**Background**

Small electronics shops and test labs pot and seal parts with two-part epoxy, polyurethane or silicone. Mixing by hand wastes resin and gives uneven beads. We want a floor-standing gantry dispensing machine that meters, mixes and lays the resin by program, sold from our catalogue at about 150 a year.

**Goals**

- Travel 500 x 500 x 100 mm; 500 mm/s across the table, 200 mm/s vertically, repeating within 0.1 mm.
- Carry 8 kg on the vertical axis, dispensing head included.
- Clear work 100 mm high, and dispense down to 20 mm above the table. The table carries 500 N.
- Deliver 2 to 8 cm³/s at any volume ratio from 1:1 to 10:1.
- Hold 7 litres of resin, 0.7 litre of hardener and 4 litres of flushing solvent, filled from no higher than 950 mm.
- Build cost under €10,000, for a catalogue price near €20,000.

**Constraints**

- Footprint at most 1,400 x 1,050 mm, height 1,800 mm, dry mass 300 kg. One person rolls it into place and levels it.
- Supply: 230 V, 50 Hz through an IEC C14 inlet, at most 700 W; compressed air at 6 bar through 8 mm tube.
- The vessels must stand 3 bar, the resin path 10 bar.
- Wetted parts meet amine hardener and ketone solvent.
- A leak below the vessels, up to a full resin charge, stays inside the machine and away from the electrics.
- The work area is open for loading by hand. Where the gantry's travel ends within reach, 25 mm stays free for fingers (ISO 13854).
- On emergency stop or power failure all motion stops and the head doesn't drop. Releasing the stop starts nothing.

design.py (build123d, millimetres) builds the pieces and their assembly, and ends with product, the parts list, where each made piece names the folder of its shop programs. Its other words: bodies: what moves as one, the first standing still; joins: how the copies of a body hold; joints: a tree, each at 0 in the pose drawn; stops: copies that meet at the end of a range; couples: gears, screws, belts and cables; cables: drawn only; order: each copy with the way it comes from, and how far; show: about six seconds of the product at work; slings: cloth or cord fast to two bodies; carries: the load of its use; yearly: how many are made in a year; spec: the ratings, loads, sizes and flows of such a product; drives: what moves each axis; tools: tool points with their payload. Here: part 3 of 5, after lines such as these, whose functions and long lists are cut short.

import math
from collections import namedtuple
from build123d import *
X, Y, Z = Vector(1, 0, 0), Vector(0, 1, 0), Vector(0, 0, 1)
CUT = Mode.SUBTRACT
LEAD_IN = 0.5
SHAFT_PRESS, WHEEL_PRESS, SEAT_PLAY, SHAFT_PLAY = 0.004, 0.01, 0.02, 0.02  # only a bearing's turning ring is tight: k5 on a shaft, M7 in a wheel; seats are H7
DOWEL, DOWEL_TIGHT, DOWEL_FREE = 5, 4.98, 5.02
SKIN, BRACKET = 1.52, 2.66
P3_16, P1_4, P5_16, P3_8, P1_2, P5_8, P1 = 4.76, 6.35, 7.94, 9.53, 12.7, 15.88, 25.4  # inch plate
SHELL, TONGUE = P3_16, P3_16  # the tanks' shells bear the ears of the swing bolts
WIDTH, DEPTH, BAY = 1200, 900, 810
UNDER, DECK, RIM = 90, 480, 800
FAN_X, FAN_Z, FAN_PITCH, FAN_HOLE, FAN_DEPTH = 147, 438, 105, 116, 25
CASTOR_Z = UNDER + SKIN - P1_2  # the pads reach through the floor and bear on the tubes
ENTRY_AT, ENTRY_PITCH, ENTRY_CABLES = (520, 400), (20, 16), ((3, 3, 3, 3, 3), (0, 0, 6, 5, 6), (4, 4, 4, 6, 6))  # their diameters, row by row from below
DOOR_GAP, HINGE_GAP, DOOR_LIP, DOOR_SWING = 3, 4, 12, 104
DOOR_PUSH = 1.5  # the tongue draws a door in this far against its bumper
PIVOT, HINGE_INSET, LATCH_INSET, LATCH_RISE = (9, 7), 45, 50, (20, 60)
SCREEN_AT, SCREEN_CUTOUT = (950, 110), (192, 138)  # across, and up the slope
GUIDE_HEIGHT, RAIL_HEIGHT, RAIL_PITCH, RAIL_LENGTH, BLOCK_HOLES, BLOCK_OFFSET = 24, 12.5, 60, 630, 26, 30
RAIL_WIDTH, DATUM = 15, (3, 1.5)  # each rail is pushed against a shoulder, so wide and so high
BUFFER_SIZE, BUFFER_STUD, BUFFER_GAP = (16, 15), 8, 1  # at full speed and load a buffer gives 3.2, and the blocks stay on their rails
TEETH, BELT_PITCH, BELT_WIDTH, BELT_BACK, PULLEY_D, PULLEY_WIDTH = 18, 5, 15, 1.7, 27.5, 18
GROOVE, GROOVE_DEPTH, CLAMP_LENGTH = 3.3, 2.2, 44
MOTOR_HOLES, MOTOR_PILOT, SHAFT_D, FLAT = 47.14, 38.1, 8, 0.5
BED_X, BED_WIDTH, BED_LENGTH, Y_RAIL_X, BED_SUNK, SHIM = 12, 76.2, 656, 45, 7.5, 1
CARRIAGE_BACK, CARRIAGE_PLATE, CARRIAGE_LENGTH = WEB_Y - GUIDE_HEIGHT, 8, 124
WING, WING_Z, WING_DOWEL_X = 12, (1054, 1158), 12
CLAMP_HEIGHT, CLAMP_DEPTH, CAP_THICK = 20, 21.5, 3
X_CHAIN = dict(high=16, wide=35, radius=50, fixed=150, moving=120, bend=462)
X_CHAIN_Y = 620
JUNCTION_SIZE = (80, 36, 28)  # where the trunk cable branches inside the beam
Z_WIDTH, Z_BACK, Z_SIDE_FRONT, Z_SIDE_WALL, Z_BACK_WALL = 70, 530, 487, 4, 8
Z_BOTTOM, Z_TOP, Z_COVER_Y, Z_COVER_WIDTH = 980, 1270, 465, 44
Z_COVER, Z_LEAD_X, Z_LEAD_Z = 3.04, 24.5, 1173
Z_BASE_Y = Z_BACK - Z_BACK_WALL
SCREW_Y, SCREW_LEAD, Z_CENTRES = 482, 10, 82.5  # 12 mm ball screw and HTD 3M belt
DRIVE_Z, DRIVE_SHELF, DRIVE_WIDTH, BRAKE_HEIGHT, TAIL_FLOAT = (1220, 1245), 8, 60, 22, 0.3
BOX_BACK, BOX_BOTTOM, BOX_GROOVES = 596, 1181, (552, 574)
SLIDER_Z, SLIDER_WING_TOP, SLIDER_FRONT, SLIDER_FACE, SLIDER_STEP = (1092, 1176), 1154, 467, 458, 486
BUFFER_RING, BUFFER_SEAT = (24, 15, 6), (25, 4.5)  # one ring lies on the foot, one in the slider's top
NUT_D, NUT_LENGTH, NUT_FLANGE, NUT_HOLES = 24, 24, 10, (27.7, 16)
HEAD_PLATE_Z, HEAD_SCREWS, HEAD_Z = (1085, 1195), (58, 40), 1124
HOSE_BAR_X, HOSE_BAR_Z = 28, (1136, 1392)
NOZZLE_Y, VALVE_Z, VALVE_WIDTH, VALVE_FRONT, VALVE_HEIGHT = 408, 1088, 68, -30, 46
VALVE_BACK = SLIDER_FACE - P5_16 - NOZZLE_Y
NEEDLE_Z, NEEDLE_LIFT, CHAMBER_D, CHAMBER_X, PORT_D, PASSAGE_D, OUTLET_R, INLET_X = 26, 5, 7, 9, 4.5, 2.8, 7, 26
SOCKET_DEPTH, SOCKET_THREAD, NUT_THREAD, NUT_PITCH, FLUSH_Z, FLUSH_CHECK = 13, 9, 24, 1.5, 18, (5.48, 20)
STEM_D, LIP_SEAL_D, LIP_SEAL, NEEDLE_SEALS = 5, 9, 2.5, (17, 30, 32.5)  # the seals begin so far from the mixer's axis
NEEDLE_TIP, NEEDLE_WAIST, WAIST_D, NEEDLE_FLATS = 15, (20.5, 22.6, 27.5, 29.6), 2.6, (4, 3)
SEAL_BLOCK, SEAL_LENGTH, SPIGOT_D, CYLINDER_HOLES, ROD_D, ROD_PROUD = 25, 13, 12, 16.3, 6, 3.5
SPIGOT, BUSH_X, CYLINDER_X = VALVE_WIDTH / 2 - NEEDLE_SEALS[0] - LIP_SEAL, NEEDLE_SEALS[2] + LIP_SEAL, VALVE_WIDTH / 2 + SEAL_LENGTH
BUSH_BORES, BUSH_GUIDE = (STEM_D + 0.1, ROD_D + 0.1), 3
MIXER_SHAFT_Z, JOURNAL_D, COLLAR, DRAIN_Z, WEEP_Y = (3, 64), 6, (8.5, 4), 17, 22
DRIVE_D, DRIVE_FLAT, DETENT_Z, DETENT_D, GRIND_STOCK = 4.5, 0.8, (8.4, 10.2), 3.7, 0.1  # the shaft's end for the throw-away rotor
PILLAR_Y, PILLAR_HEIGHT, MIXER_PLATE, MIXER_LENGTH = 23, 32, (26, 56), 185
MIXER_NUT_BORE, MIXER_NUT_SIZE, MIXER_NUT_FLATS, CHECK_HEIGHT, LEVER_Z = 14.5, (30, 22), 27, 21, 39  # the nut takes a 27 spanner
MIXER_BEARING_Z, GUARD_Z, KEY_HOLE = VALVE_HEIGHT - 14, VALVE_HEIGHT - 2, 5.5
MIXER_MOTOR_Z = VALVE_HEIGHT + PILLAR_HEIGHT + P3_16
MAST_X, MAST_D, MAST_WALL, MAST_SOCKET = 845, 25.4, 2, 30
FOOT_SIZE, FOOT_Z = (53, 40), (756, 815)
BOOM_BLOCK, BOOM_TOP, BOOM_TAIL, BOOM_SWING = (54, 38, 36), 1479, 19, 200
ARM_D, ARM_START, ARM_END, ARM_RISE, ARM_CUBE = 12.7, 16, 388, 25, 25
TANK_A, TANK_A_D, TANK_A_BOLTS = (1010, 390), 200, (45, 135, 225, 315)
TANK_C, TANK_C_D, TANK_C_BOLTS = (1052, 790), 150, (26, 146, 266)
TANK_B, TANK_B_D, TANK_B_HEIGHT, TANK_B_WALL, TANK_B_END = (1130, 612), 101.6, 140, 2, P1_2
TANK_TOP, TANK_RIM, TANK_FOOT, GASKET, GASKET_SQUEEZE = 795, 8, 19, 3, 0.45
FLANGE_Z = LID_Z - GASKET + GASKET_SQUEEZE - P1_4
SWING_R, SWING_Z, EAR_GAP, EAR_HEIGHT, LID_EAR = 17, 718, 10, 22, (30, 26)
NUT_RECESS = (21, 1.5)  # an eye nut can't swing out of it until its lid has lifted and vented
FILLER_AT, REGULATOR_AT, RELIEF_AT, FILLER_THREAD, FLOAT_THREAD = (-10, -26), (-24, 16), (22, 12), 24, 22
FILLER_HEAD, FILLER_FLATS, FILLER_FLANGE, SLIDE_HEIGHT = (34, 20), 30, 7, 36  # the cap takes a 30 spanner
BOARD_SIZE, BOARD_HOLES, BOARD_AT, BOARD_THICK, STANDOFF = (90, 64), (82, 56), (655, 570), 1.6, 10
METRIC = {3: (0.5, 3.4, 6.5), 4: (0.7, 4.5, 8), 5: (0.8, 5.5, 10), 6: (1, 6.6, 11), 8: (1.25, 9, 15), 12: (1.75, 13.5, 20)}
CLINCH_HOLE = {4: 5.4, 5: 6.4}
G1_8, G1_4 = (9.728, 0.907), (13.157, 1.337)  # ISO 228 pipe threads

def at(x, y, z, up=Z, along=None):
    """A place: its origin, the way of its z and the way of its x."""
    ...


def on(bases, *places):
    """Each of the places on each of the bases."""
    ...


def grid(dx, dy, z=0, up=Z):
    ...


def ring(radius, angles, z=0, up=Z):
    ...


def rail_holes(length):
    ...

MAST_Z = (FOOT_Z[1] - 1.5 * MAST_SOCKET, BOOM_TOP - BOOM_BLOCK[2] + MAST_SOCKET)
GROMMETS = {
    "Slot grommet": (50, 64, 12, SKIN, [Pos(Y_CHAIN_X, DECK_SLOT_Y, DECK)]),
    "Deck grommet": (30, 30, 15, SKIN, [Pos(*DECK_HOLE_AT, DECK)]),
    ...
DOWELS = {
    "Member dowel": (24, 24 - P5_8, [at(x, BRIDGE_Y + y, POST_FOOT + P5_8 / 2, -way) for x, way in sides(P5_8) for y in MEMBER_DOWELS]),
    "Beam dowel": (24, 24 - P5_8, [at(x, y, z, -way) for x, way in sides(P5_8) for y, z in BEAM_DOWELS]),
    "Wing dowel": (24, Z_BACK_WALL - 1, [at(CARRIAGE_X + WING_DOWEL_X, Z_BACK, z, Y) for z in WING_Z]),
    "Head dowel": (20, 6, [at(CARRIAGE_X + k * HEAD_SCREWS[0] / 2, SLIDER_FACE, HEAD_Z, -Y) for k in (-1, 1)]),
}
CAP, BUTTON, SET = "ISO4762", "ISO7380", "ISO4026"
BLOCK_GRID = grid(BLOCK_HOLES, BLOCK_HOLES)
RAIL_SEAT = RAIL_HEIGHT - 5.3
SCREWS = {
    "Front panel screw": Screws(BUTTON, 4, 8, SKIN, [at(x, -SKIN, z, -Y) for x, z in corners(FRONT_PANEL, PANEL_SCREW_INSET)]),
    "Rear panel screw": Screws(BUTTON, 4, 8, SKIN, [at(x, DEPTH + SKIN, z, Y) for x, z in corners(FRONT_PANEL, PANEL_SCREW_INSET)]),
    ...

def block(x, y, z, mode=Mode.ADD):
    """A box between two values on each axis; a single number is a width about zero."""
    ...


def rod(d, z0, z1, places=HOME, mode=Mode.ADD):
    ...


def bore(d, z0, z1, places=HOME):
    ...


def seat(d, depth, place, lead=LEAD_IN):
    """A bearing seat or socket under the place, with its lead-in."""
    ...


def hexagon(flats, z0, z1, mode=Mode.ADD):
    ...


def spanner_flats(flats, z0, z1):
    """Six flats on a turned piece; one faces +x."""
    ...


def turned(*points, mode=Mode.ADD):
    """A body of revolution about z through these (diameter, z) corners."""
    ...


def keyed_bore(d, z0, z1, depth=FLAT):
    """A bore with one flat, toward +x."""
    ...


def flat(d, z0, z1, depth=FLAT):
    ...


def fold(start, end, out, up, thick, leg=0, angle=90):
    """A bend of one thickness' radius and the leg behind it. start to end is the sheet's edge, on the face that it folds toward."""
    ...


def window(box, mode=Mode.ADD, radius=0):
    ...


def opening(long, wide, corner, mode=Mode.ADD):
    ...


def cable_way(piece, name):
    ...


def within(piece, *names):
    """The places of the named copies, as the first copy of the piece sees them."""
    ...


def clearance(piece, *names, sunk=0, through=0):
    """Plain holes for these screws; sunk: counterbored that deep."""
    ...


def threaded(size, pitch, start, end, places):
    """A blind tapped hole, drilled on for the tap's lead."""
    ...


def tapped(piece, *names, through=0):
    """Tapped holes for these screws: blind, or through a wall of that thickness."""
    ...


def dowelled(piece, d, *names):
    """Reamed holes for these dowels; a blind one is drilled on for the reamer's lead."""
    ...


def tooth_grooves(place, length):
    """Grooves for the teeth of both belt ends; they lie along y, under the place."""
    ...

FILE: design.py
def make_carriage():
    """Its two wings reach round the cover strip."""
    half = (WING_Z[1] - WING_Z[0]) / 2
    with BuildPart() as part:
        with BuildSketch(Plane.XZ) as outline:
            Rectangle(Z_WIDTH, 2 * half + WING)
            Rectangle(CARRIAGE_LENGTH, 2 * half - WING - 6)
            fillet(outline.vertices().filter_by(lambda v: abs(v.X) < Z_WIDTH / 2 + 1 and abs(v.Y) < half), 5)
        extrude(amount=CARRIAGE_PLATE)
        for k in (-1, 1):
            block(Z_WIDTH, (Z_BACK - CARRIAGE_BACK, 0), (k * half - WING / 2, k * half + WING / 2))
        clearance("Carriage", "X block screw", "X clamp screw", sunk=CARRIAGE_PLATE)
        clearance("Carriage", "Wing screw")
        tapped("Carriage", "X flag screw", through=CARRIAGE_PLATE)
        dowelled("Carriage", DOWEL_TIGHT, "Wing dowel")
    return part.part


def make_belt_clamp():
    with BuildPart() as part:
        block(CLAMP_LENGTH, (0, CLAMP_DEPTH), (-CLAMP_HEIGHT, 0))
        tooth_grooves(Pos(0, CLAMP_DEPTH, 0), 2 * BELT_WIDTH)
        tapped("Belt clamp", "X clamp screw", "X cap screw")
    return part.part


def make_clamp_cap():
    with BuildPart() as part:
        block(CLAMP_LENGTH, (0, CLAMP_DEPTH), (0, BELT_BACK + CAP_THICK))
        block(CLAMP_LENGTH, (CLAMP_DEPTH - BELT_WIDTH - 0.7, CLAMP_DEPTH), (0, BELT_BACK), CUT)
        clearance("Clamp cap", "X cap screw")
    return part.part


def make_chain_bracket(span=(-10, 32), drop=20):
    reach = X_CHAIN_Y + X_CHAIN["wide"] / 2 - BOX_BACK
    with BuildPart() as part:
        block(span, (2 * BRACKET, reach), (-BRACKET, 0))
        fold((span[0], 2 * BRACKET, -BRACKET), (span[1], 2 * BRACKET, -BRACKET), -Y, -Z, BRACKET, drop - 2 * BRACKET)
        clearance("Chain bracket", "Motor box screw", "X chain end screw")
    return part.part


# Boom


def make_mast_foot():
    high = FOOT_Z[1] - FOOT_Z[0]
    with BuildPart() as part:
        block((BAY - MAST_X, BAY - MAST_X + FOOT_SIZE[0]), FOOT_SIZE[1], (0, high))
        seat(MAST_D + 0.1, FOOT_Z[1] - MAST_Z[0], Pos(0, 0, high))
        tapped("Mast foot", "Mast foot screw", "Y chain end screw")
        bore(6, -10, 10, within("Mast foot", "Mast screw"))
    return part.part


def make_mast():
    with BuildPart() as part:
        rod(MAST_D, 0, MAST_Z[1] - MAST_Z[0])
        bore(MAST_D - 2 * MAST_WALL, 0, MAST_Z[1] - MAST_Z[0])
    return part.part


def make_boom_block():
    long, wide, high = BOOM_BLOCK
    with BuildPart() as part:
        block((-BOOM_TAIL, long - BOOM_TAIL), wide, (0, high))
        seat(MAST_D + 0.1, MAST_SOCKET, at(0, 0, 0, -Z))
        seat(ARM_D + 0.1, long - BOOM_TAIL - ARM_START, at(long - BOOM_TAIL, 0, ARM_RISE, X))
        bore(6, -10, 10, within("Boom block", "Mast screw", "Arm screw"))
    return part.part


def make_arm():
    with BuildPart() as part:
        rod(ARM_D, 0, ARM_END - ARM_START)
    return part.part


def make_arm_end():
    with BuildPart() as part:
        block(ARM_CUBE, ARM_CUBE, (0, ARM_CUBE))
        seat(ARM_D + 0.1, ARM_CUBE, at(0, 0, 0, -Z))
        bore(6, -10, 10, within("Arm end", "Arm screw"))
    return part.part


# Z module


def make_z_body(groove=(3, 1)):
    length, deep = Z_TOP - SKIN - Z_BOTTOM - P3_8, Z_BACK - Z_SIDE_FRONT
    inner = Z_WIDTH - 2 * Z_SIDE_WALL
    with BuildPart() as part:
        with BuildSketch():
            window((-Z_WIDTH / 2, Z_WIDTH / 2, -deep, 0))
            window((-inner / 2, inner / 2, -deep, -Z_BACK_WALL), CUT)
            window((-RAIL_WIDTH / 2 - DATUM[0], -RAIL_WIDTH / 2, -Z_BACK_WALL - DATUM[1], 0))
            with Locations((0, -deep / 2)), GridLocations(Z_WIDTH - groove[1], 0, 2, 1):
                Rectangle(groove[1], groove[0], mode=CUT)
        extrude(amount=length)
        with BuildSketch(Plane.XZ) as notch:  # for the drive block and its belt
            window((-inner / 2, inner / 2, DRIVE_Z[1] - DRIVE_SHELF - Z_BOTTOM - P3_8, length))
            fillet(notch.vertices().group_by(Axis.Y)[0], 3.5)
        extrude(amount=Z_BACK_WALL + DATUM[1], mode=CUT)
        cable_way("Z body", "Lead grommet")
        tapped("Z body", "Z rail screw", "Wing screw", "Z sensor screw", through=Z_BACK_WALL)
        tapped("Z body", "Z foot screw")
        clearance("Z body", "Drive block screw")
        dowelled("Z body", DOWEL_FREE, "Wing dowel")
    return part.part


def make_z_foot():
    with BuildPart() as part:
        block(Z_WIDTH, (Z_COVER_Y - SCREW_Y, Z_BACK - SCREW_Y), (0, P3_8))
        seat(19 + SEAT_PLAY, 6 + 2 * TAIL_FLOAT, Pos(0, 0, P3_8))  # bearing 626; it floats
        bore(14, 0, P3_8)
        clearance("Z foot", "Z foot screw", sunk=P3_8)
        tapped("Z foot", "Z cover screw")
    return part.part


def make_drive_block():
    """Carries the screw's bearings, the brake under them and the motor behind"""
    high = DRIVE_Z[1] - DRIVE_Z[0]
    with BuildPart() as part:
        block(DRIVE_WIDTH, (Z_COVER_Y - SCREW_Y, Z_BASE_Y - SCREW_Y), (0, high))
        block(DRIVE_WIDTH, (0, BOX_BACK - SKIN - SCREW_Y), (high - DRIVE_SHELF, high))
        for k in (-1, 1):  # the neck passes the round corners of the body's notch
            with BuildSketch(Plane.XY.offset(high)):
                with Locations((k * DRIVE_WIDTH / 2, Z_BACK - Z_BACK_WALL / 2 - SCREW_Y + 0.5)):
                    RectangleRounded(8, Z_BACK_WALL + 7, 3.5)
            extrude(amount=-high, mode=CUT)
        bore(10, 0, high - DRIVE_SHELF, Pos(-(RAIL_WIDTH + DATUM[0]) / 2, Z_BASE_Y - SCREW_Y + 2.5, 0))  # clears the rail's shoulder
        seat(22 + SEAT_PLAY, 2 * 7, at(0, 0, 0, -Z))  # two bearings 608; the brake's body shuts them in
        bore(18, 0, high)
        bore(MOTOR_PILOT + 1.4, 0, high, Pos(0, Z_CENTRES, 0))  # the motor shifts 0.5 each way on its screws, to tension the belt
        tapped("Drive block", "Z motor screw", through=DRIVE_SHELF)
        tapped("Drive block", "Drive block screw", "Brake screw", "Z cover screw", "Motor box screw")
    return part.part


def make_spindle_spacer():  # between the inner rings and the pulley
    with BuildPart() as part:
        rod(12, 0, DRIVE_Z[1] - DRIVE_Z[0] - 2 * 7)
        bore(SHAFT_D + 0.2, 0, DRIVE_Z[1] - DRIVE_Z[0])
    return part.part


def make_slider():
    high, wing = SLIDER_Z[1] - SLIDER_Z[0], SLIDER_WING_TOP - SLIDER_Z[0]
    front, back = SLIDER_FRONT - SCREW_Y, Z_BASE_Y - GUIDE_HEIGHT - SCREW_Y
    with BuildPart() as part:
        block(DRIVE_WIDTH, (front, back), (0, high))
        block(Z_WIDTH, (SLIDER_FACE - SCREW_Y, SLIDER_STEP - SCREW_Y), (0, wing))
        block(Z_COVER_WIDTH + 2, (SLIDER_FACE - SCREW_Y, front), (0, high), CUT)
        seat(NUT_D, NUT_LENGTH + 0.5, at(0, 0, 0, -Z))
        seat(*BUFFER_SEAT, Pos(0, 0, high))
        bore(14, 0, high)
        clearance("Slider", "Z block screw", sunk=6)
        tapped("Slider", "Ball nut screw", "Head plate screw", "Z flag screw")
        dowelled("Slider", DOWEL_FREE, "Head dowel")
    return part.part


def make_z_cover():
    with BuildPart() as part:
        block(Z_COVER_WIDTH, (-Z_COVER, 0), (0, Z_TOP - SKIN - Z_BOTTOM))
        clearance("Z cover", "Z cover screw")
    return part.part


def box_grooves():
    """Both ends of each groove down the sides of the motor box."""
    return [[Vector(k * Z_WIDTH / 2, y - BOX_BACK, z) for z in (BOX_BOTTOM - Z_TOP + 1, -2 * SKIN)] for k in (-1, 1) for y in BOX_GROOVES]


def make_motor_box(grooved=True, groove=0.3):
    """Covers the top of the module and hangs down round the motor."""
    half, bottom, seam = Z_WIDTH / 2 - 2 * SKIN, BOX_BOTTOM - Z_TOP, 0.2
    with BuildPart() as part:
        block(2 * half, (-SKIN, 0), (bottom, -2 * SKIN))
        fold((SKIN - half, -SKIN, -2 * SKIN), (half - SKIN, -SKIN, -2 * SKIN), Z, -Y, SKIN, 3 * SKIN)
        block(Z_WIDTH, (Z_COVER_Y - Z_COVER - BOX_BACK, -5 * SKIN), (-SKIN, 0))
        for k in (-1, 1):
            fold((k * half, -SKIN, bottom), (k * half, -SKIN, -3 * SKIN), X * k, -Y, SKIN, SKIN)
            block((k * (half + SKIN), k * Z_WIDTH / 2), (Z_BACK - BOX_BACK + 0.5, -3 * SKIN), (bottom, -SKIN - seam))
        for low, high in box_grooves() if grooved else []:
            block((low.X - groove, low.X + groove), (low.Y - groove / 2, low.Y + groove / 2), (low.Z, high.Z), CUT)
        clearance("Motor box", "Motor box screw")
        cable_way("Motor box", "Box grommet")
    return part.part


# Head


def make_head_plate():
    with BuildPart() as part:
        with BuildSketch():
            window((-Z_WIDTH / 2, Z_WIDTH / 2, 0, HEAD_PLATE_Z[1] - HEAD_PLATE_Z[0]), radius=3)
        extrude(amount=P5_16)
        clearance("Head plate", "Head plate screw", sunk=P5_16)
        tapped("Head plate", "Valve screw", "Hose bar screw", through=P5_16)
        dowelled("Head plate", DOWEL_TIGHT, "Head dowel")
    return part.part


def make_hose_bar():
    with BuildPart() as part:
        block(P1, (0, HOSE_BAR_Z[1] - HOSE_BAR_Z[0]), (0, P1_4))
        clearance("Hose bar", "Hose bar screw")
    return part.part


def make_valve_body():
    """A and B come in from above, pass their needles and leave side by side into the mixing tube. The shaft's seal lies flush in the tube's
    roof, where the flush sweeps it."""
    top, under = Pos(0, 0, VALVE_HEIGHT), at(0, 0, 0, -Z)
    needles, side, flush = within("Valve body", "Needle"), VALVE_WIDTH / 2, within("Valve body", "Flush valve")
    weep_z, gland, branch = DRAIN_Z + PORT_D / 2 + 0.2, 2.2, 2.4
    with BuildPart() as part:
        block(VALVE_WIDTH, (VALVE_FRONT, VALVE_BACK), (0, VALVE_HEIGHT))
        bore(NUT_THREAD, -SOCKET_THREAD, 0, under)
        bore(NUT_THREAD - NUT_PITCH, -SOCKET_DEPTH, 0, under)
        seat(LIP_SEAL_D, LIP_SEAL, under * Pos(0, 0, -SOCKET_DEPTH), 0.25)
        seat(19 + SEAT_PLAY, VALVE_HEIGHT - MIXER_BEARING_Z, top)  # two bearings 626; the guard shuts them in
        bore(13, MIXER_BEARING_Z - 1, VALVE_HEIGHT)
        bore(LIP_SEAL_D, DRAIN_Z, VALVE_HEIGHT)
        bore(STEM_D + 0.2, 0, VALVE_HEIGHT)
        bore(PORT_D, 0, VALVE_BACK, at(0, 0, weep_z, Y))
        bore(PASSAGE_D, 0, weep_z, Pos(0, WEEP_Y, 0))
        seat(SPIGOT_D + 2.4, gland, on(needles, Pos(0, 0, side)))  # O-ring 12 x 1.5
        seat(SPIGOT_D, SPIGOT - gland, on(needles, Pos(0, 0, side - gland)), 0.25)
        seat(LIP_SEAL_D, LIP_SEAL, on(needles, Pos(0, 0, side - SPIGOT)), 0.25)
        bore(CHAMBER_D, CHAMBER_X, side, needles)
        bore(PASSAGE_D, OUTLET_R - 1, CHAMBER_X, needles)
        bore(PASSAGE_D, 0, NEEDLE_Z + 1, [Pos(k * OUTLET_R, 0, 0) for k in (-1, 1)])
        threaded(*G1_8, 0, 8, within("Valve body", "Check valve"))
        bore(PORT_D, NEEDLE_Z - VALVE_HEIGHT, 0, within("Valve body", "Check valve"))
        bore(FLUSH_CHECK[0], -FLUSH_CHECK[1], 0, flush)  # reamed for the insert check valve
        bore(round(FLUSH_CHECK[0] - 0.1, 1), -FLUSH_CHECK[1] - 0.6, 0, flush)
        bore(branch, VALVE_FRONT + OUTLET_R, 0, flush)
        bore(PASSAGE_D, 0, FLUSH_Z + 1.5, Pos(0, -OUTLET_R, 0))
        clearance("Valve body", "Valve screw", sunk=VALVE_BACK - VALVE_FRONT)
        tapped("Valve body", "Cylinder screw", "Flush valve screw", "Pillar screw")
        dowelled("Valve body", DOWEL_FREE, "Head dowel")
    return part.part


def make_needle(thread=3):
    """A spool; z counts from the mixer's axis. Pushed in, its waist opens the front seal. Drawn back, its head shuts that seal and sucks the
    last drop back. Head and stem are of one diameter, so the resin's pressure can't open it"""
    shoulder, (flats, flats_length) = CYLINDER_X - ROD_PROUD, NEEDLE_FLATS
    with BuildPart() as part:
        turned((0, NEEDLE_TIP), (STEM_D - 1, NEEDLE_TIP), (STEM_D, NEEDLE_TIP + 1), *zip((STEM_D, WAIST_D, WAIST_D, STEM_D), NEEDLE_WAIST), (STEM_D, shoulder),
               (2.3, shoulder), (2.3, shoulder + 1.1), (thread, shoulder + 1.1), (thread, shoulder + 4.6), (2.2, shoulder + 5), (0, shoulder + 5))
        for k in (-1, 1):
            block((k * flats / 2, k * STEM_D), STEM_D, (shoulder - flats_length, shoulder), CUT)
    return part.part


def make_seal_housing(port=4):
    """Its spigot centres it in the valve body and holds the front seal."""
    with BuildPart() as part:
        block(SEAL_BLOCK, SEAL_BLOCK, (0, SEAL_LENGTH))
        rod(SPIGOT_D - 0.05, -SPIGOT, 0)
        bore(CHAMBER_D, -SPIGOT, SEAL_LENGTH)
        seat(LIP_SEAL_D, CYLINDER_X - NEEDLE_SEALS[1], Pos(0, 0, SEAL_LENGTH))
        bore(port, -SPIGOT_D, SPIGOT_D, at(0, 0, INLET_X - VALVE_WIDTH / 2, X))
        clearance("Seal housing", "Cylinder screw")
    return part.part


def make_gland_bush():
    """Backs the needle's seals, and centres needle and piston rod on them"""
    length, d = CYLINDER_X - BUSH_X, LIP_SEAL_D - 0.05
    with BuildPart() as part:
        turned((BUSH_BORES[0], 0), (d - 0.6, 0), (d, 0.3), (d, length), (BUSH_BORES[1], length), (BUSH_BORES[1], BUSH_GUIDE), (BUSH_BORES[0], BUSH_GUIDE))
    return part.part


def mixer_rounds():
    """The ground lengths of the mixer's shaft, under the seal and under the bearings: diameter, from, to."""
    return [(STEM_D, SOCKET_DEPTH - 0.5, MIXER_BEARING_Z - COLLAR[1]), (JOURNAL_D + SHAFT_PRESS, MIXER_BEARING_Z, GUARD_Z + 1)]


def make_mixer_shaft(stock=0):
    """The rotor slips onto the flat at its lower end and clicks into the groove. stock: what is left a side for grinding."""
    low, high = MIXER_SHAFT_Z
    (stem, seal_z, collar_z), (journal, bearing_z, top_z) = ((d + 2 * stock, z0, z1) for d, z0, z1 in mixer_rounds())
    free = JOURNAL_D - SHAFT_PLAY
    with BuildPart() as part:
        turned((0, low), (DRIVE_D - 2 * LEAD_IN, low), (DRIVE_D, low + LEAD_IN), (DRIVE_D, DETENT_Z[0]), (DETENT_D, DETENT_Z[0]), (DETENT_D, DETENT_Z[1]),
               (DRIVE_D, DETENT_Z[1]), (DRIVE_D, seal_z - 1.5), (stem, seal_z), (stem, collar_z), (COLLAR[0], collar_z), (COLLAR[0], bearing_z),
               (journal, bearing_z), (journal, top_z), (free, top_z + 1), (free, high - LEAD_IN), (free - 2 * LEAD_IN, high), (0, high))
        flat(DRIVE_D, low, DETENT_Z[1], DRIVE_FLAT)
        flat(JOURNAL_D, high - 8, high)
    return part.part


def make_mixer_guard():
    """Covers the coupling and keeps the bearings in their seat"""
    high = MIXER_MOTOR_Z - P3_16 - GUARD_Z - 0.1
    with BuildPart() as part:
        rod(18.9, 0, high)
        bore(16, 0, high)
        bore(KEY_HOLE, 0, 4, within("Mixer guard", "Mixer coupling screw")[:1])
    return part.part


def make_pillar(d=8):
    with BuildPart() as part:
        rod(d, 0, PILLAR_HEIGHT)
        bore(METRIC[4][1], 0, PILLAR_HEIGHT)
    return part.part


def make_mixer_plate():
    with BuildPart() as part:
        with BuildSketch():
            RectangleRounded(*MIXER_PLATE, 4)
            Circle(13.2 / 2, mode=CUT)  # the motor's pilot
        extrude(amount=P3_16)
        clearance("Mixer plate", "Pillar screw", "Mixer motor screw")
    return part.part


def make_mixer_nut(bore_d=MIXER_NUT_BORE):
    """Presses the flange of the mixing tube, with its O-ring, against the floor of the valve's socket."""
    nose, (grip, long) = NUT_THREAD - 2.5, MIXER_NUT_SIZE
    with BuildPart() as part:
        turned((bore_d, -long), (grip - 10, -long), (grip, 7 - long), (grip, -3.5), (grip - 1, -3), (nose, -3), (nose, 0), (NUT_THREAD, 0), (NUT_THREAD, 5.2),
               (nose, 6.45), (nose, SOCKET_THREAD), (bore_d, SOCKET_THREAD))
        spanner_flats(MIXER_NUT_FLATS, -long, -3)
    return part.part


# Vessels


def tank_base(name, d, screws):
    rod(d + 2 * TANK_FOOT, 0, P1_4)
    bore(G1_4[0], 0, P1_4)
    tapped(name, screws, through=P1_4)


def tank_shell(d):
    rod(d, 0, FLANGE_Z - DECK - P1_4)
    bore(d - 2 * SHELL, 0, FLANGE_Z - DECK - P1_4)


def tank_ring(d, thick):
    rod(d + 2 * TANK_RIM, 0, thick)
    bore(d - 2 * SHELL, 0, thick)


def tank_gasket(d):
    """Narrow, so that the eye nuts squeeze it by hand."""
    rod(d + 8, 0, GASKET)
    bore(d - 4, 0, GASKET)

def tank_lid(name, d, angles):
    reach, wide = LID_EAR
    with BuildSketch() as outline:
        Circle(d / 2 + TANK_RIM)
        with Locations(*ring(d / 2, angles)):
            RectangleRounded(2 * reach, wide, 4)
        with Locations(*ring(d / 2 + reach, angles)):
            SlotCenterToCenter(2 * (reach - SWING_R + 1), METRIC[8][1], mode=CUT)
    extrude(outline.sketch, P3_8)
    bore(NUT_RECESS[0], 0, NUT_RECESS[1], within(name, "Eye nut"))
    bore(G1_8[0], -P3_8, 0, within(name, "Relief valve", "Lid valve"))
    bore(FLOAT_THREAD, -P3_8, 0, within(name, "Float switch"))


def make_tank_a_base():
    with BuildPart() as part:
        tank_base("Tank A base", TANK_A_D, "Tank A screw")
    return part.part


def make_tank_a_shell():
    with BuildPart() as part:
        tank_shell(TANK_A_D)
    return part.part


def make_tank_a_flange():
    with BuildPart() as part:
        tank_ring(TANK_A_D, P1_4)
    return part.part


def make_tank_a_gasket():
    with BuildPart() as part:
        tank_gasket(TANK_A_D)
    return part.part


def make_tank_a_lid():
    with BuildPart() as part:
        tank_lid("Tank A lid", TANK_A_D, TANK_A_BOLTS)
    return part.part


def make_tank_c_base():
    with BuildPart() as part:
        tank_base("Tank C base", TANK_C_D, "Tank C screw")
    return part.part


def make_tank_c_shell():
    with BuildPart() as part:
        tank_shell(TANK_C_D)
    return part.part


def make_tank_c_flange():
    with BuildPart() as part:
        tank_ring(TANK_C_D, P1_4)
    return part.part


def make_tank_c_gasket():
    with BuildPart() as part:
        tank_gasket(TANK_C_D)
    return part.part


def make_tank_c_lid():
    with BuildPart() as part:
        tank_lid("Tank C lid", TANK_C_D, TANK_C_BOLTS)
    return part.part


def make_tank_ear():
    with BuildPart() as part:
        with BuildSketch():
            Circle(EAR_HEIGHT / 2)
            window((-SWING_R, 0, -EAR_HEIGHT / 2, EAR_HEIGHT / 2))
            Circle(8.3 / 2, mode=CUT)
        extrude(amount=P3_16)
    return part.part


def make_tank_b_base():
    with BuildPart() as part:
        rod(TANK_B_D, 0, TANK_B_END)
        bore(G1_4[0], 0, TANK_B_END)
        bore(FLOAT_THREAD, -TANK_B_END, 0, within("Tank B base", "Tank B float"))
        tapped("Tank B base", "Tank B screw")
    return part.part


def make_tank_b_shell():
    with BuildPart() as part:
        rod(TANK_B_D, 0, TANK_B_HEIGHT - 2 * TANK_B_END)
        bore(TANK_B_D - 2 * TANK_B_WALL, 0, TANK_B_HEIGHT - 2 * TANK_B_END)
    return part.part


def make_tank_b_top():
    with BuildPart() as part:
        rod(TANK_B_D, -TANK_B_END, 0)
        bore(FILLER_THREAD, -TANK_B_END, 0, Pos(*FILLER_AT, 0))
        bore(G1_8[0], -TANK_B_END, 0, [Pos(*REGULATOR_AT, 0), Pos(*RELIEF_AT, 0)])
    return part.part


def make_filler_cap(collar=26, gland=1.5):
    """Its collar seats on the tank; the O-ring round the collar is then squeezed by a quarter, outside the thread."""
    root, (head, high) = FILLER_THREAD - 2.4, FILLER_HEAD
    with BuildPart() as part:
        turned((0, -12.5), (root, -12.5), (FILLER_THREAD, -11.3), (FILLER_THREAD, -2.5), (root, -2.5), (root, 0), (collar, 0), (collar, gland),
               (head, gland), (head, high - 4), (head - 8, high), (0, high))
        spanner_flats(FILLER_FLATS, FILLER_FLANGE, high)
    return part.part


# Bought parts, to their catalogue sizes


def make_screw(name):
    kind, d, length, _, _ = SCREWS[name]
    tip = [(0, -length), (0.78 * d, -length), (d, 0.11 * d - length)]
    head = {3: 5.5, 4: 7, 5: 8.5, 6: 10, 8: 13}[d]
    outline, top, key = {
        CAP: ([(d, 0), (head, 0), (head, 0.9 * d), (0.9 * head, d)], d, {3: 2.5, 4: 3, 5: 4, 6: 5, 8: 6}[d]),
        BUTTON: ([(d, 0), (1.9 * d, 0), (1.9 * d, 0.1 * d), (1.5 * d, 0.38 * d), (0.85 * d, 0.55 * d)], 0.55 * d, {3: 2, 4: 2.5, 5: 3}.get(d)),
        SET: ([(d, 0)], 0, d / 2),
    }[kind]
    with BuildPart() as part:
        turned(*tip, *outline, (0, top))
        hexagon(key, top - 0.45 * d, top, CUT)
    return part.part


def make_nut(d, flats, high, nylon=0):
    with BuildPart() as part:
        hexagon(flats, 0, high)
        if nylon:
            rod(0.9 * flats, high, high + nylon)
        bore(d, 0, high + nylon)
    return part.part


def make_ring(outer, inner, high):
    """A washer, a spacer or one ring of a ball bearing."""
    with BuildPart() as part:
        rod(outer, 0, high)
        bore(inner, 0, high)
    return part.part


def make_dowel(name, chamfer_size=0.1 * DOWEL):
    with BuildPart() as part:
        rod(DOWEL, 0, DOWELS[name][0])
        chamfer(part.edges().filter_by(GeomType.CIRCLE), chamfer_size)
    return part.part


def make_shim():
    with BuildPart() as part:
        block(17, 40, (0, SHIM))
        bore(METRIC[6][1], 0, SHIM)
    return part.part


def make_lip_seal(tight=0.04):
    """Its lip, at z = 0, faces the resin; the spring in it is potted and isn't drawn"""
    with BuildPart() as part:
        turned((STEM_D - tight, 0), (LIP_SEAL_D + tight, 0), (LIP_SEAL_D + tight, LIP_SEAL), (STEM_D + 0.6, LIP_SEAL), (STEM_D - tight, LIP_SEAL / 2))
    return part.part


def make_o_ring(inner, cord):
    with BuildPart() as part:
        Torus((inner + cord) / 2, cord / 2)
    return part.part


def make_clinch_nut():
    with BuildPart() as part:
        turned((4, -0.9), (CLINCH_HOLE[4], -0.9), (CLINCH_HOLE[4], 0), (7.9, 0), (7.9, 2), (4, 2))
    return part.part


def make_stud(d, length):
    with BuildPart() as part:
        turned((0, 0), (d, 0), (d, length - 0.5), (d - 1, length), (0, length))
    return part.part


def make_earth_lug():
    with BuildPart() as part:
        rod(8.5, 0, 0.8)
        block(5, (-10, 0), (0, 0.8))
        rod(5, 8, 20, at(0, 0, 2.5, -Y))
        bore(4.3, 0, 0.8)
    return part.part


def make_grommet(name, lip=2, thick=1.5, shut=False):
    long, wide, corner, wall, _ = GROMMETS[name]
    layers = [(lip, 0, thick, Mode.ADD), (0, -wall, 0, Mode.ADD), (lip, -wall - thick, -wall, Mode.ADD), (-thick, -wall - thick, thick, CUT)]
    with BuildPart() as part:
        for grow, z0, z1, mode in layers[:3] if shut else layers:
            with BuildSketch(Plane.XY.offset(z0)):
                opening(long + 2 * grow, wide + 2 * grow, corner + grow)
            extrude(amount=z1 - z0, mode=mode)
    return part.part


def entry_hole(row, column):
    return Pos((column - 2) * ENTRY_PITCH[0], (row - 1) * ENTRY_PITCH[1], 0)


def make_cable_entry():
    """Each cable pierces a membrane of its own, which seals round it."""
    with BuildPart() as part:
        add(make_grommet("Cable entry", 4, 2.5, shut=True))
        for row, cables in enumerate(ENTRY_CABLES):
            for column, d in enumerate(cables):
                if d:
                    bore(d, -5, 5, entry_hole(row, column))
    return part.part


def make_tie(cable_d, centre=None, size=None, slant=0, wide=4.8, thick=1.4):
    """Drawn tight round a cable, and round the rod or bar beside it. slant: what a rod that crosses at an angle takes more."""
    def outline(grow):
        with BuildSketch() as hull:
            Circle(cable_d / 2 - 0.6 + grow)
            if centre:
                with Locations(centre):
                    if isinstance(size, tuple):
                        RectangleRounded(*(side + 2 * grow + 0.4 for side in size), grow + 0.3)
                    else:
                        with GridLocations(0, slant, 1, 2 if slant else 1):
                            Circle(size / 2 + grow + 0.02)
                make_hull()
        return hull.sketch
    with BuildPart() as part:
        extrude(outline(thick), wide / 2, both=True)
        extrude(outline(0), wide / 2, both=True, mode=CUT)
    return part.part


def make_board_spacer():
    with BuildPart() as part:
        hexagon(5, 0, STANDOFF)
        rod(3, -5, 0)
        bore(3, 3, STANDOFF)
    return part.part


WHEEL_D, TRAIL, FOOT_REACH = 65, 26, 33
AXLE = at(TRAIL, 0, WHEEL_D / 2 - CASTOR_Z, Y)


def make_castor_fork():
    with BuildPart() as part:
        with BuildSketch(Plane.XZ) as cheek:
            with Locations((TRAIL, AXLE.position.Z)):
                Circle(15)
            window((-22, 22, -14, -8))
            make_hull()
        extrude(amount=18, both=True)
        block((-30, 60), 29, (-70, -11), CUT)
        block((-FOOT_REACH - 12, -8), 36, (-30, -8))
        rod(50, -10, 0)
        rod(12, 0, 12)
        rod(8, -20, 20, AXLE)
        bore(12, -30, -8, Pos(-FOOT_REACH, 0, 0))
    return part.part


def make_castor_wheel():
    with BuildPart() as part:
        rod(WHEEL_D, -13, 13, AXLE)
        fillet(part.edges().filter_by(GeomType.CIRCLE), 5)
        bore(8.1, -13, 13, AXLE)
    return part.part


def make_levelling_foot():
    with BuildPart() as part:
        rod(12, -56, -10, Pos(-FOOT_REACH, 0, 0))
        with Locations((-FOOT_REACH, 0, -56)):
            Cone(22, 10, 12)
        rod(44, -68, -62, Pos(-FOOT_REACH, 0, 0))
    return part.part


def make_fan_guard(wire=1.6):
    with BuildPart() as part:
        for d in range(32, FAN_HOLE + 2, 14):
            turned((d - wire, 2), (d + wire, 2), (d + wire, 2 + wire), (d - wire, 2 + wire))
        for angle in (45, -45):
            with Locations(Rot(0, 0, angle)):
                block(FAN_PITCH * math.sqrt(2), wire, (0, wire))
                block(FAN_HOLE + 4, wire, (wire, 2.4))
        rod(8.5, 0, wire, grid(FAN_PITCH, FAN_PITCH))
        bore(4.6, 0, wire, grid(FAN_PITCH, FAN_PITCH))
        rod(44, 2, 2 + wire)
    return part.part


def make_fan_frame():
    """With solid corners, for screws right through."""
    with BuildPart() as part:
        with BuildSketch():
            RectangleRounded(120, 120, 5)
            Circle(FAN_HOLE / 2, mode=CUT)
        extrude(amount=-FAN_DEPTH)
        block(118, 7, (-FAN_DEPTH, 3 - FAN_DEPTH))
        block(7, 118, (-FAN_DEPTH, 3 - FAN_DEPTH))
        rod(50, -FAN_DEPTH, 4 - FAN_DEPTH)
        rod(4, 4 - FAN_DEPTH, -6)
        bore(4.4, -FAN_DEPTH, 0, grid(FAN_PITCH, FAN_PITCH))
    return part.part


def make_fan_impeller():
    back = 4.5 - FAN_DEPTH
    with BuildPart() as part:
        with Locations(*on(ring(39, range(0, 360, 72), -11), Rot(22, 0, 0))):
            Box(40, 40, 1.5)
        rod(FAN_HOLE - 4, back, -2, mode=Mode.INTERSECT)
        rod(50, back, -2)
        bore(4.1, back, -5.9)
    return part.part


def make_hinge_post():
    with BuildPart() as part:
        rod(7, -20, 0)
        rod(4, 0, 20)
        block(3, (0, 14), (-20, 0))
        block((-PIVOT[0], 0), (11, 14), (-20, 0))
        block((-PIVOT[0], 2 - PIVOT[0]), (11, 19), (-20, 0))
    return part.part


def make_hinge_leaf():
    with BuildPart() as part:
        rod(7, 0, 20)
        block((0, 24), (SKIN - PIVOT[1], -3), (0, 20))
        block((0, 3), (-4, 0), (0, 20))
        bore(4.1, 0, 20)
    return part.part


def make_latch_body():
    with BuildPart() as part:
        with BuildSketch():
            window((-12, 12, -60, 14), radius=5)
        extrude(amount=5)
        rod(18, -DOOR_LIP, 0)
        bore(12.1, -DOOR_LIP, 5)
        bore(3, 0, 4.5, [Pos(0, y, 0) for y in (-25, -50)])
    return part.part


def make_latch_lever():
    end = -DOOR_LIP - SKIN
    with BuildPart() as part:
        with BuildSketch(Plane.XY.offset(5.2)):
            window((-7, 7, -52, 8), radius=5)
        extrude(amount=3)
        rod(12, end, 6)
        block(8, 8, (end - TONGUE + 0.2, end))
        bore(4, end - TONGUE, end + 9)
    return part.part


def make_door_bumper():
    """Squeezed by an eighth, it keeps the latch's tongue drawn against the stop."""
    with BuildPart() as part:
        turned((0, 0), (8, 0), (6, DOOR_LIP - SKIN + DOOR_PUSH), (0, DOOR_LIP - SKIN + DOOR_PUSH))
    return part.part


def make_screen_case():
    with BuildPart() as part:
        with BuildSketch():
            RectangleRounded(204, 145, 5)
        extrude(amount=6)
        chamfer(part.edges().group_by(Axis.Z)[-1], 2)
        block(154, 87, (5, 6), CUT)
        block(SCREEN_CUTOUT[0] - 1, SCREEN_CUTOUT[1] - 1, (-30, 0))
        with Locations(*within("Screen case", "Screen clamp")):
            block((-4, 0), 10.2, (-16.1, -11.9), CUT)
        block((20, 60), (-40, -28), (-38, -30))  # keyed plug
    return part.part


def make_screen_glass():
    with BuildPart() as part:
        block(154, 87, (5, 5.8))
    return part.part


def make_screen_clamp():
    with BuildPart() as part:
        block((-4, 11), 10, (-16, -12))
        bore(4, -16, -12, Pos(6, 0, 0))
    return part.part


def make_key():
    with BuildPart() as part:
        turned((0, -32), (13, -32), (13, -12), (16, -12), (16, 0), (24, 0), (23, 2.5), (17, 2.5), (17, 2), (15, 2), (15, 3), (0, 3))
    return part.part


def make_switch_body(collar_d, collar):
    with BuildPart() as part:
        turned((0, -42), (20, -42), (20, -14), (22, -14), (22, 0), (collar_d, 0), (collar_d, collar - 1), (collar_d - 2, collar), (0, collar))
    return part.part


def make_selector_knob():
    with BuildPart() as part:
        rod(23, 13, 18)
        block(7, 23, (18, 26))
    return part.part


def make_button_cap():
    with BuildPart() as part:
        turned((0, 4), (28, 4), (28, 13), (24, 16), (0, 16))
    return part.part


def make_stop_mushroom():
    with BuildPart() as part:
        rod(40, 25, 37)
        fillet(part.edges().sort_by(Axis.Z)[-1], 7)
        rod(22, 20, 25)
    return part.part


def rail_section(play=0):
    with BuildSketch(Plane.YZ) as section:
        window((-RAIL_WIDTH / 2 - play, RAIL_WIDTH / 2 + play, 0, RAIL_HEIGHT + play))
        with Locations((-8.2 - 2 * play, 7.5), (8.2 + 2 * play, 7.5)):
            RegularPolygon(2.7, 4, mode=CUT)
    return section.sketch


def make_rail(length):
    with BuildPart() as part:
        extrude(rail_section(), length / 2, both=True)
        with Locations(*((x, 0, RAIL_HEIGHT) for x in rail_holes(length))):
            CounterBoreHole(4.5 / 2, 7.5 / 2, RAIL_HEIGHT - RAIL_SEAT)
    return part.part


def make_ball_block():
    with BuildPart() as part:
        block(40, 34, (4.5, GUIDE_HEIGHT))
        block(57, 33, (4.5, GUIDE_HEIGHT - 1))  # end caps with wipers
        extrude(rail_section(0.03), 30, both=True, mode=CUT)
        bore(4, GUIDE_HEIGHT - 6, GUIDE_HEIGHT, BLOCK_GRID)
    return part.part


def make_buffer():
    with BuildPart() as part:
        rod(BUFFER_SIZE[0], 0, BUFFER_SIZE[1])
        rod(6, -BUFFER_STUD, 0)
    return part.part


def make_stator(length):
    with BuildPart() as part:
        with BuildSketch():
            RectangleRounded(56.4, 56.4, 4)
        extrude(amount=-length)
        with BuildSketch(Plane.XY.offset(-5)):
            with GridLocations(58, 58, 2, 2):
                RectangleRounded(22, 22, 4.5)
        extrude(amount=-length, mode=CUT)
        rod(MOTOR_PILOT, 0, 1.6)
        bore(33, 9 - length, -9)
        bore(SHAFT_D + 0.05, -length, 1.6)
        bore(5, -5, 0, grid(MOTOR_HOLES, MOTOR_HOLES))
    return part.part


def make_rotor(length, shaft, rear=False):
    with BuildPart() as part:
        rod(32.4, 9.1 - length, -9.1)
        rod(SHAFT_D, -length - shaft * rear, shaft)
        flat(SHAFT_D, 6, shaft)
        if rear:
            flat(SHAFT_D, -length - shaft, -length - 6)
    return part.part


def toothed(d, teeth, groove, z0, z1):
    with BuildSketch(Plane.XY.offset(z0)) as section:
        Circle(d / 2)
        with PolarLocations(d / 2 - groove / 5, teeth):
            Circle(groove / 2, mode=CUT)
    extrude(section.sketch, z1 - z0)


def flanged_wheel():
    half = PULLEY_WIDTH / 2
    toothed(PULLEY_D, TEETH, 3.1, -half, half)
    rod(33, -half, 1 - half)
    rod(33, half - 1, half)


def make_pulley():
    with BuildPart() as part:
        flanged_wheel()
        rod(18, 9, 17)
        bore(SHAFT_D + 0.02, -9, 17)
        bore(4, 0, 9, at(0, 0, 13, X))
    return part.part


def make_idler_wheel():
    with BuildPart() as part:
        flanged_wheel()
        bore(14, -9, 9)
        bore(16 - WHEEL_PRESS, -9, -4)
        bore(16 - WHEEL_PRESS, 4, 9)
    return part.part


def make_z_pulley():
    with BuildPart() as part:
        toothed(18.3, 20, 1.8, 8, 19)
        rod(12, 0, 1)
        rod(18, 1, 8)
        rod(22, 7.5, 8.5)
        rod(22, 18.2, 19)
        bore(SHAFT_D, 0, 19)
        bore(4, 0, 9, at(0, 0, 4.5, X))
    return part.part


def make_belt(centres, d=PULLEY_D, back=BELT_BACK, width=BELT_WIDTH):
    """The belt's back; its teeth are left off"""
    with BuildPart() as part:
        with BuildSketch(), Locations((centres / 2, 0)):
            SlotCenterToCenter(centres, d + 2 * back)
            SlotCenterToCenter(centres, d, mode=CUT)
        extrude(amount=width / 2, both=True)
    return part.part


def make_coupling(d, length, bores, screw, screw_z):
    with BuildPart() as part:
        rod(d, -length / 2, length / 2)
        for k, hole in zip((-1, 1), bores):
            bore(hole, 0, k * length / 2)
            bore(screw, 0, d / 2, at(0, 0, k * screw_z, X))
    return part.part


def make_home_sensor():
    with BuildPart() as part:
        block(6.5, 22, (0, 4))
        block(6.5, 10.6, (0, 14))
        block(6.5, 5, (4.5, 14), CUT)
        bore(3.2, 0, 4, [Pos(0, y, 0) for y in (-8.2, 8.2)])
    return part.part


def make_junction_box():
    long, high, deep = JUNCTION_SIZE
    with BuildPart() as part:
        block(long, high, (0, deep))
        block(12, high + 16, (0, 2))
        clearance("Junction box", "Junction screw")
    return part.part


def make_chain(high, wide, radius, fixed, moving, bend, flip=False, wall=1.5, pitch=25):
    """Bought with its cables in it. It lies along x on z = 0 and bends up and back; its links are drawn as two bands with cross bars"""
    def side(grow):
        with BuildSketch(Plane.XZ) as band:
            with Locations((bend - 500, radius + high / 2)):
                SlotCenterToCenter(1000, 2 * radius + high + 2 * grow)
                SlotCenterToCenter(1000, 2 * radius - high - 2 * grow, mode=CUT)
            window((-1500, fixed, -1, radius), CUT)
            window((-1500, moving, radius, 3 * radius), CUT)
        return band.sketch
    steps = round(math.pi * radius / pitch)
    gaps = [at(x, 0, high / 2, -Z) for x in range(fixed + 30, bend, pitch)] + [at(x, 0, 2 * radius + high / 2) for x in range(moving + 30, bend, pitch)]
    gaps += [Pos(bend, 0, radius + high / 2) * Rot(0, 180 * (k + 0.5) / steps, 0) * Pos(0, 0, radius) for k in range(steps)]
    ends = [Pos(fixed + 12, 0, 0), at(moving + 12, 0, 2 * radius + high, -Z) if flip else Pos(moving + 12, 0, 2 * radius)]
    with BuildPart() as part:
        extrude(side(0), wide / 2, both=True)
        extrude(side(-wall), wide / 2 - wall, both=True, mode=CUT)
        with Locations(*gaps):
            block(9, wide - 2 * wall - 3, high + 4, CUT)
            block(2, wide + 2, (-high, 2), CUT)
        for x, z in ((fixed, 0), (moving, 2 * radius)):  # the plates of its plugs
            block((x, x + wall), wide, (z, z + high))
        bore(METRIC[4][1], 0, wall, on(ends, Pos(0, -9, 0), Pos(0, 9, 0)))
        bore(9, wall, high + 1, on(ends, Pos(0, -9, 0), Pos(0, 9, 0)))
    return part.part


def make_ball_screw():
    """The end screw clamps brake hub, inner rings, spacer and pulley against its upper shoulder; the tail bearing sits against the lower one."""
    tail, top = (z - DRIVE_Z[0] + BRAKE_HEIGHT for z in (Z_BOTTOM + P3_8 - TAIL_FLOAT, DRIVE_Z[1] + 18.5))
    with BuildPart() as part:
        turned((0, tail - 7), (6 + SHAFT_PRESS, tail - 7), (6 + SHAFT_PRESS, tail), (9, tail), (9, tail + 1), (12, tail + 3), (12, 0), (SHAFT_D, 0),
               (SHAFT_D, top), (5, top), (5, top - 13), (0, top - 13))
        flat(SHAFT_D, top - 17, top - 11)
    return part.part


def make_ball_nut():
    with BuildPart() as part:
        rod(40, -NUT_FLANGE, 0)
        block(40, 30, (-NUT_FLANGE, 0), Mode.INTERSECT)
        rod(NUT_D - 0.02, 0, NUT_LENGTH)
        bore(12.05, -NUT_FLANGE, NUT_LENGTH)
        bore(METRIC[4][1], -NUT_FLANGE, 0, grid(*NUT_HOLES))
    return part.part


def make_brake_body():
    with BuildPart() as part:
        rod(32, -BRAKE_HEIGHT, 0)
        block(50, 12, (-4, 0))
        bore(12.2, -BRAKE_HEIGHT, 0)
        bore(18, -1, 0)
        bore(26, -10, -6)
        bore(METRIC[3][1], -4, 0, [Pos(x, 0, 0) for x in (-21, 21)])
    return part.part


def make_brake_hub():
    with BuildPart() as part:
        rod(12, -BRAKE_HEIGHT, 0)
        rod(25, -9.9, -6.1)
        bore(SHAFT_D, -BRAKE_HEIGHT, 0)
    return part.part


def make_cylinder_barrel():
    with BuildPart() as part:
        block(SEAL_BLOCK, SEAL_BLOCK, (0, 22))
        chamfer(part.edges().filter_by(Axis.Z), 2)
        bore(ROD_D, 0, 12)
        bore(12, 12 - NEEDLE_LIFT, 17)
        clearance("Cylinder barrel", "Cylinder screw")
        bore(5, -4.5, 0, within("Cylinder barrel", "Air elbow")[:2])
    return part.part


def make_cylinder_rod():
    """Drawn in; its end with the spanner flats stays outside."""
    d = ROD_D - 0.05
    with BuildPart() as part:
        turned((3, -ROD_PROUD), (d, -ROD_PROUD), (d, 12), (11.9, 12), (11.9, 17), (0, 17), (0, 7 - ROD_PROUD), (3, 7 - ROD_PROUD))
        for k in (-1, 1):
            block((k * 2.5, k * ROD_D), ROD_D, (-ROD_PROUD, -0.5), CUT)
    return part.part


def make_elbow(thread, thread_length, body, high, reach):
    """A push-in elbow; its mouth points along x."""
    with BuildPart() as part:
        rod(thread, -thread_length, 0)
        rod(body, 0, high)
        rod(body, 0, reach, at(0, 0, high - body / 2, X))
        bore(body / 3, -thread_length, high - body / 2)
        bore(body / 3, 0, reach, at(0, 0, high - body / 2, X))
    return part.part


def make_lid_valve():
    """A quarter turn of its knob shuts the air off and vents the tank."""
    with BuildPart() as part:
        add(make_elbow(G1_8[0], 7, 13, 24, 22))
        hexagon(15, 0, 7)
        rod(18, 23, 28)
        block(24, 6, (28, 35))
        bore(13 / 3, 0, 7)
    return part.part


def make_slide_valve():
    """Its sleeve, pushed up, shuts the air off and vents the tank."""
    with BuildPart() as part:
        add(make_fitting(G1_8[0], 7, 14, SLIDE_HEIGHT, 4, G1_8[0]))
        rod(20, 10, 22)
        bore(4, 0, SLIDE_HEIGHT)
    return part.part


def make_mixer_stator():
    with BuildPart() as part:
        turned((6.05, -2), (13, -2), (13, 0), (36, 0), (36, 52), (33, 55), (0, 55), (0, 48), (24, 48), (24, 9), (6.05, 9))
        bore(3, 0, 5, [Pos(0, y, 0) for y in (-12.5, 12.5)])
    return part.part


def make_mixer_armature():
    with BuildPart() as part:
        rod(23, 9.1, 47.9)
        rod(JOURNAL_D, -17, 10)
        flat(JOURNAL_D, -17, -8)
    return part.part


def make_mixing_tube():
    """The rim on its flange stops on the valve body when the O-ring round it is squeezed by a fifth."""
    tip, flange, gland = -MIXER_LENGTH, NUT_THREAD - NUT_PITCH - 0.2, SOCKET_DEPTH - 1.2
    with BuildPart() as part:
        turned((17, SOCKET_DEPTH), (19, SOCKET_DEPTH), (19, gland), (flange, gland), (flange, SOCKET_THREAD), (14, SOCKET_THREAD), (14, tip + 24),
               (4, tip), (2.5, tip), (12, tip + 25), (12, SOCKET_THREAD + 0.5))
    return part.part


def make_mixing_rotor(play=0.1, wall=1.5, tab=2.5, slit=0.6, barb=0.35):
    """Its hub slips on the shaft's flat. A tab opposite clicks into the groove: about 6 N on, 12 N off."""
    end, floor, top, hole = 24 - MIXER_LENGTH, MIXER_SHAFT_Z[0], DETENT_Z[1] - 0.2, DRIVE_D + play
    foot, crest = DETENT_Z[0] + 0.1, barb - DRIVE_D / 2
    with BuildPart() as part:
        turned((0, end - 4), (1, end - 4), (5, end), (5, -4), (hole + 2 * wall, 0), (hole + 2 * wall, top), (0, top))
        with Locations(*(Pos(0, 0, end + 4 + 10 * k) * Rot(0, 0, 90 * k) for k in range(15))):
            block(11.5, 1.6, 6)
        keyed_bore(hole, floor, top, DRIVE_FLAT)
        for k in (-1, 1):
            block((-hole, 0), (k * tab / 2, k * (tab / 2 + slit)), (floor + 0.5, top), CUT)
        with BuildSketch(Plane.XZ):
            Polygon((-hole / 2, foot), (crest, foot + 0.4), (crest, foot + 0.7), (-hole / 2, top), align=None)
        extrude(amount=tab / 2, both=True)
    return part.part


def make_flush_valve():
    with BuildPart() as part:
        block(30, (-16, 52), (0, 28))
        chamfer(part.edges().filter_by(Axis.Y).group_by(Axis.Z)[-1], 3)
        bore(11, 0, 1.2)
        bore(PASSAGE_D, 0, 14)
        bore(5, -4.5, 0, within("Flush valve", "Flush inlet"))
        clearance("Flush valve", "Flush valve screw")
    return part.part


def make_flush_cylinder():
    with BuildPart() as part:
        rod(27, 52, 112, at(0, 0, 14, Y))
        bore(5, -5, 0, within("Flush cylinder", "Flush fitting"))
    return part.part


def make_fitting(thread, thread_length, flats, high, passage, socket=0):
    """A straight hexagon body with a male thread below, and a female one above if it has a socket."""
    with BuildPart() as part:
        hexagon(flats, 0, high * 0.35)
        rod(flats - 1, 0, high)
        if socket:
            hexagon(flats, high * 0.65, high)
            bore(socket, high - 9, high)
        rod(thread, -thread_length, 0)
        bore(passage, -thread_length, high)
    return part.part


def make_check_valve():
    """A male thread with a 60 degree cone on top takes the inlet valve's swivel nut."""
    with BuildPart() as part:
        turned((4.5, -6), (G1_8[0], -6), (G1_8[0], 0), (13, 0), (13, CHECK_HEIGHT - 11), (11, CHECK_HEIGHT - 11), (11, CHECK_HEIGHT - 9), (G1_4[0], CHECK_HEIGHT - 9),
               (G1_4[0], CHECK_HEIGHT), (9, CHECK_HEIGHT), (4.5, CHECK_HEIGHT - 3.9))
        hexagon(14, 0, 9)
        bore(4.5, 0, 9)
    return part.part


def make_inlet_valve():
    """It is set down with its lever outward, and only its nut turns."""
    with BuildPart() as part:
        turned((4.5, -2.6), (6, -2.6), (9, 0), (11.4, 0), (11.4, 3), (9, 3), (9, 12), (13, 12), (13, LEVER_Z + 16), (4.5, LEVER_Z + 16))
        bore(7, 3.5, 7, at(0, 0, LEVER_Z, X))  # the lever's stem
    return part.part


def make_inlet_nut():
    with BuildPart() as part:
        hexagon(17, -8, 7)
        bore(G1_4[0], -8, 3)
        bore(9.2, 3, 7)
    return part.part


def make_inlet_lever():
    with BuildPart() as part:
        rod(7, 3.5, 14, at(0, 0, LEVER_Z, X))
        block((14, 38), 12, (LEVER_Z - 7, LEVER_Z + 7))
        fillet(part.edges().filter_by(Axis.Y).group_by(Axis.X)[-1], 4)
    return part.part


def make_outlet_valve():
    with BuildPart() as part:
        add(make_fitting(G1_4[0], 7, 19, 50, 8, G1_4[0]))
        rod(8, 8, 16, at(0, 0, 25, X))
        block((14, 17), 9, (20, 48))
    return part.part


def make_swing_bolt():
    with BuildPart() as part:
        rod(18, -4.5, 4.5, at(0, 0, 0, Y))
        rod(8, 5, 85)
        bore(8.1, -5, 5, at(0, 0, 0, Y))
    return part.part


def make_eye_nut():
    with BuildPart() as part:
        with Locations(at(0, 0, 20, X)):
            Torus(14.5, 3.5)
        rod(20, 0, 8.5)
        bore(8, 0, 11)
    return part.part


def make_tank_regulator():
    with BuildPart() as part:
        rod(G1_8[0], -7, 0)
        block(32, 32, (0, 32))
        rod(34, 16, 32, at(0, 0, 16, X))  # gauge
    return part.part


def make_regulator_knob():
    with BuildPart() as part:
        rod(24, 16, 42, at(0, 0, 16, -Y))
        fillet(part.edges().sort_by(Axis.Y)[0], 3)
    return part.part


def make_relief_valve():
    with BuildPart() as part:
        add(make_fitting(G1_8[0], 7, 17, 36, 4))
        rod(11, 36, 40)
        rod(5, 40, 54)
        with Locations(at(0, -12, 51, X)):
            Torus(12, 0.9)  # pull ring
    return part.part


def make_float_switch(wall=P3_8, stem=280, floats=(45, 247)):
    with BuildPart() as part:
        hexagon(27, 0, 7)
        rod(FLOAT_THREAD, -wall, 0)
        rod(7, -stem, 14)
        for depth in floats:
            rod(19, -depth - 25, -depth)
    return part.part


def make_pressure_sensor():
    with BuildPart() as part:
        turned((0, -9), (G1_4[0], -9), (G1_4[0], 0), (21, 0), (21, 45), (12, 45), (12, 58), (0, 58))
        hexagon(22, 0, 10)
    return part.part
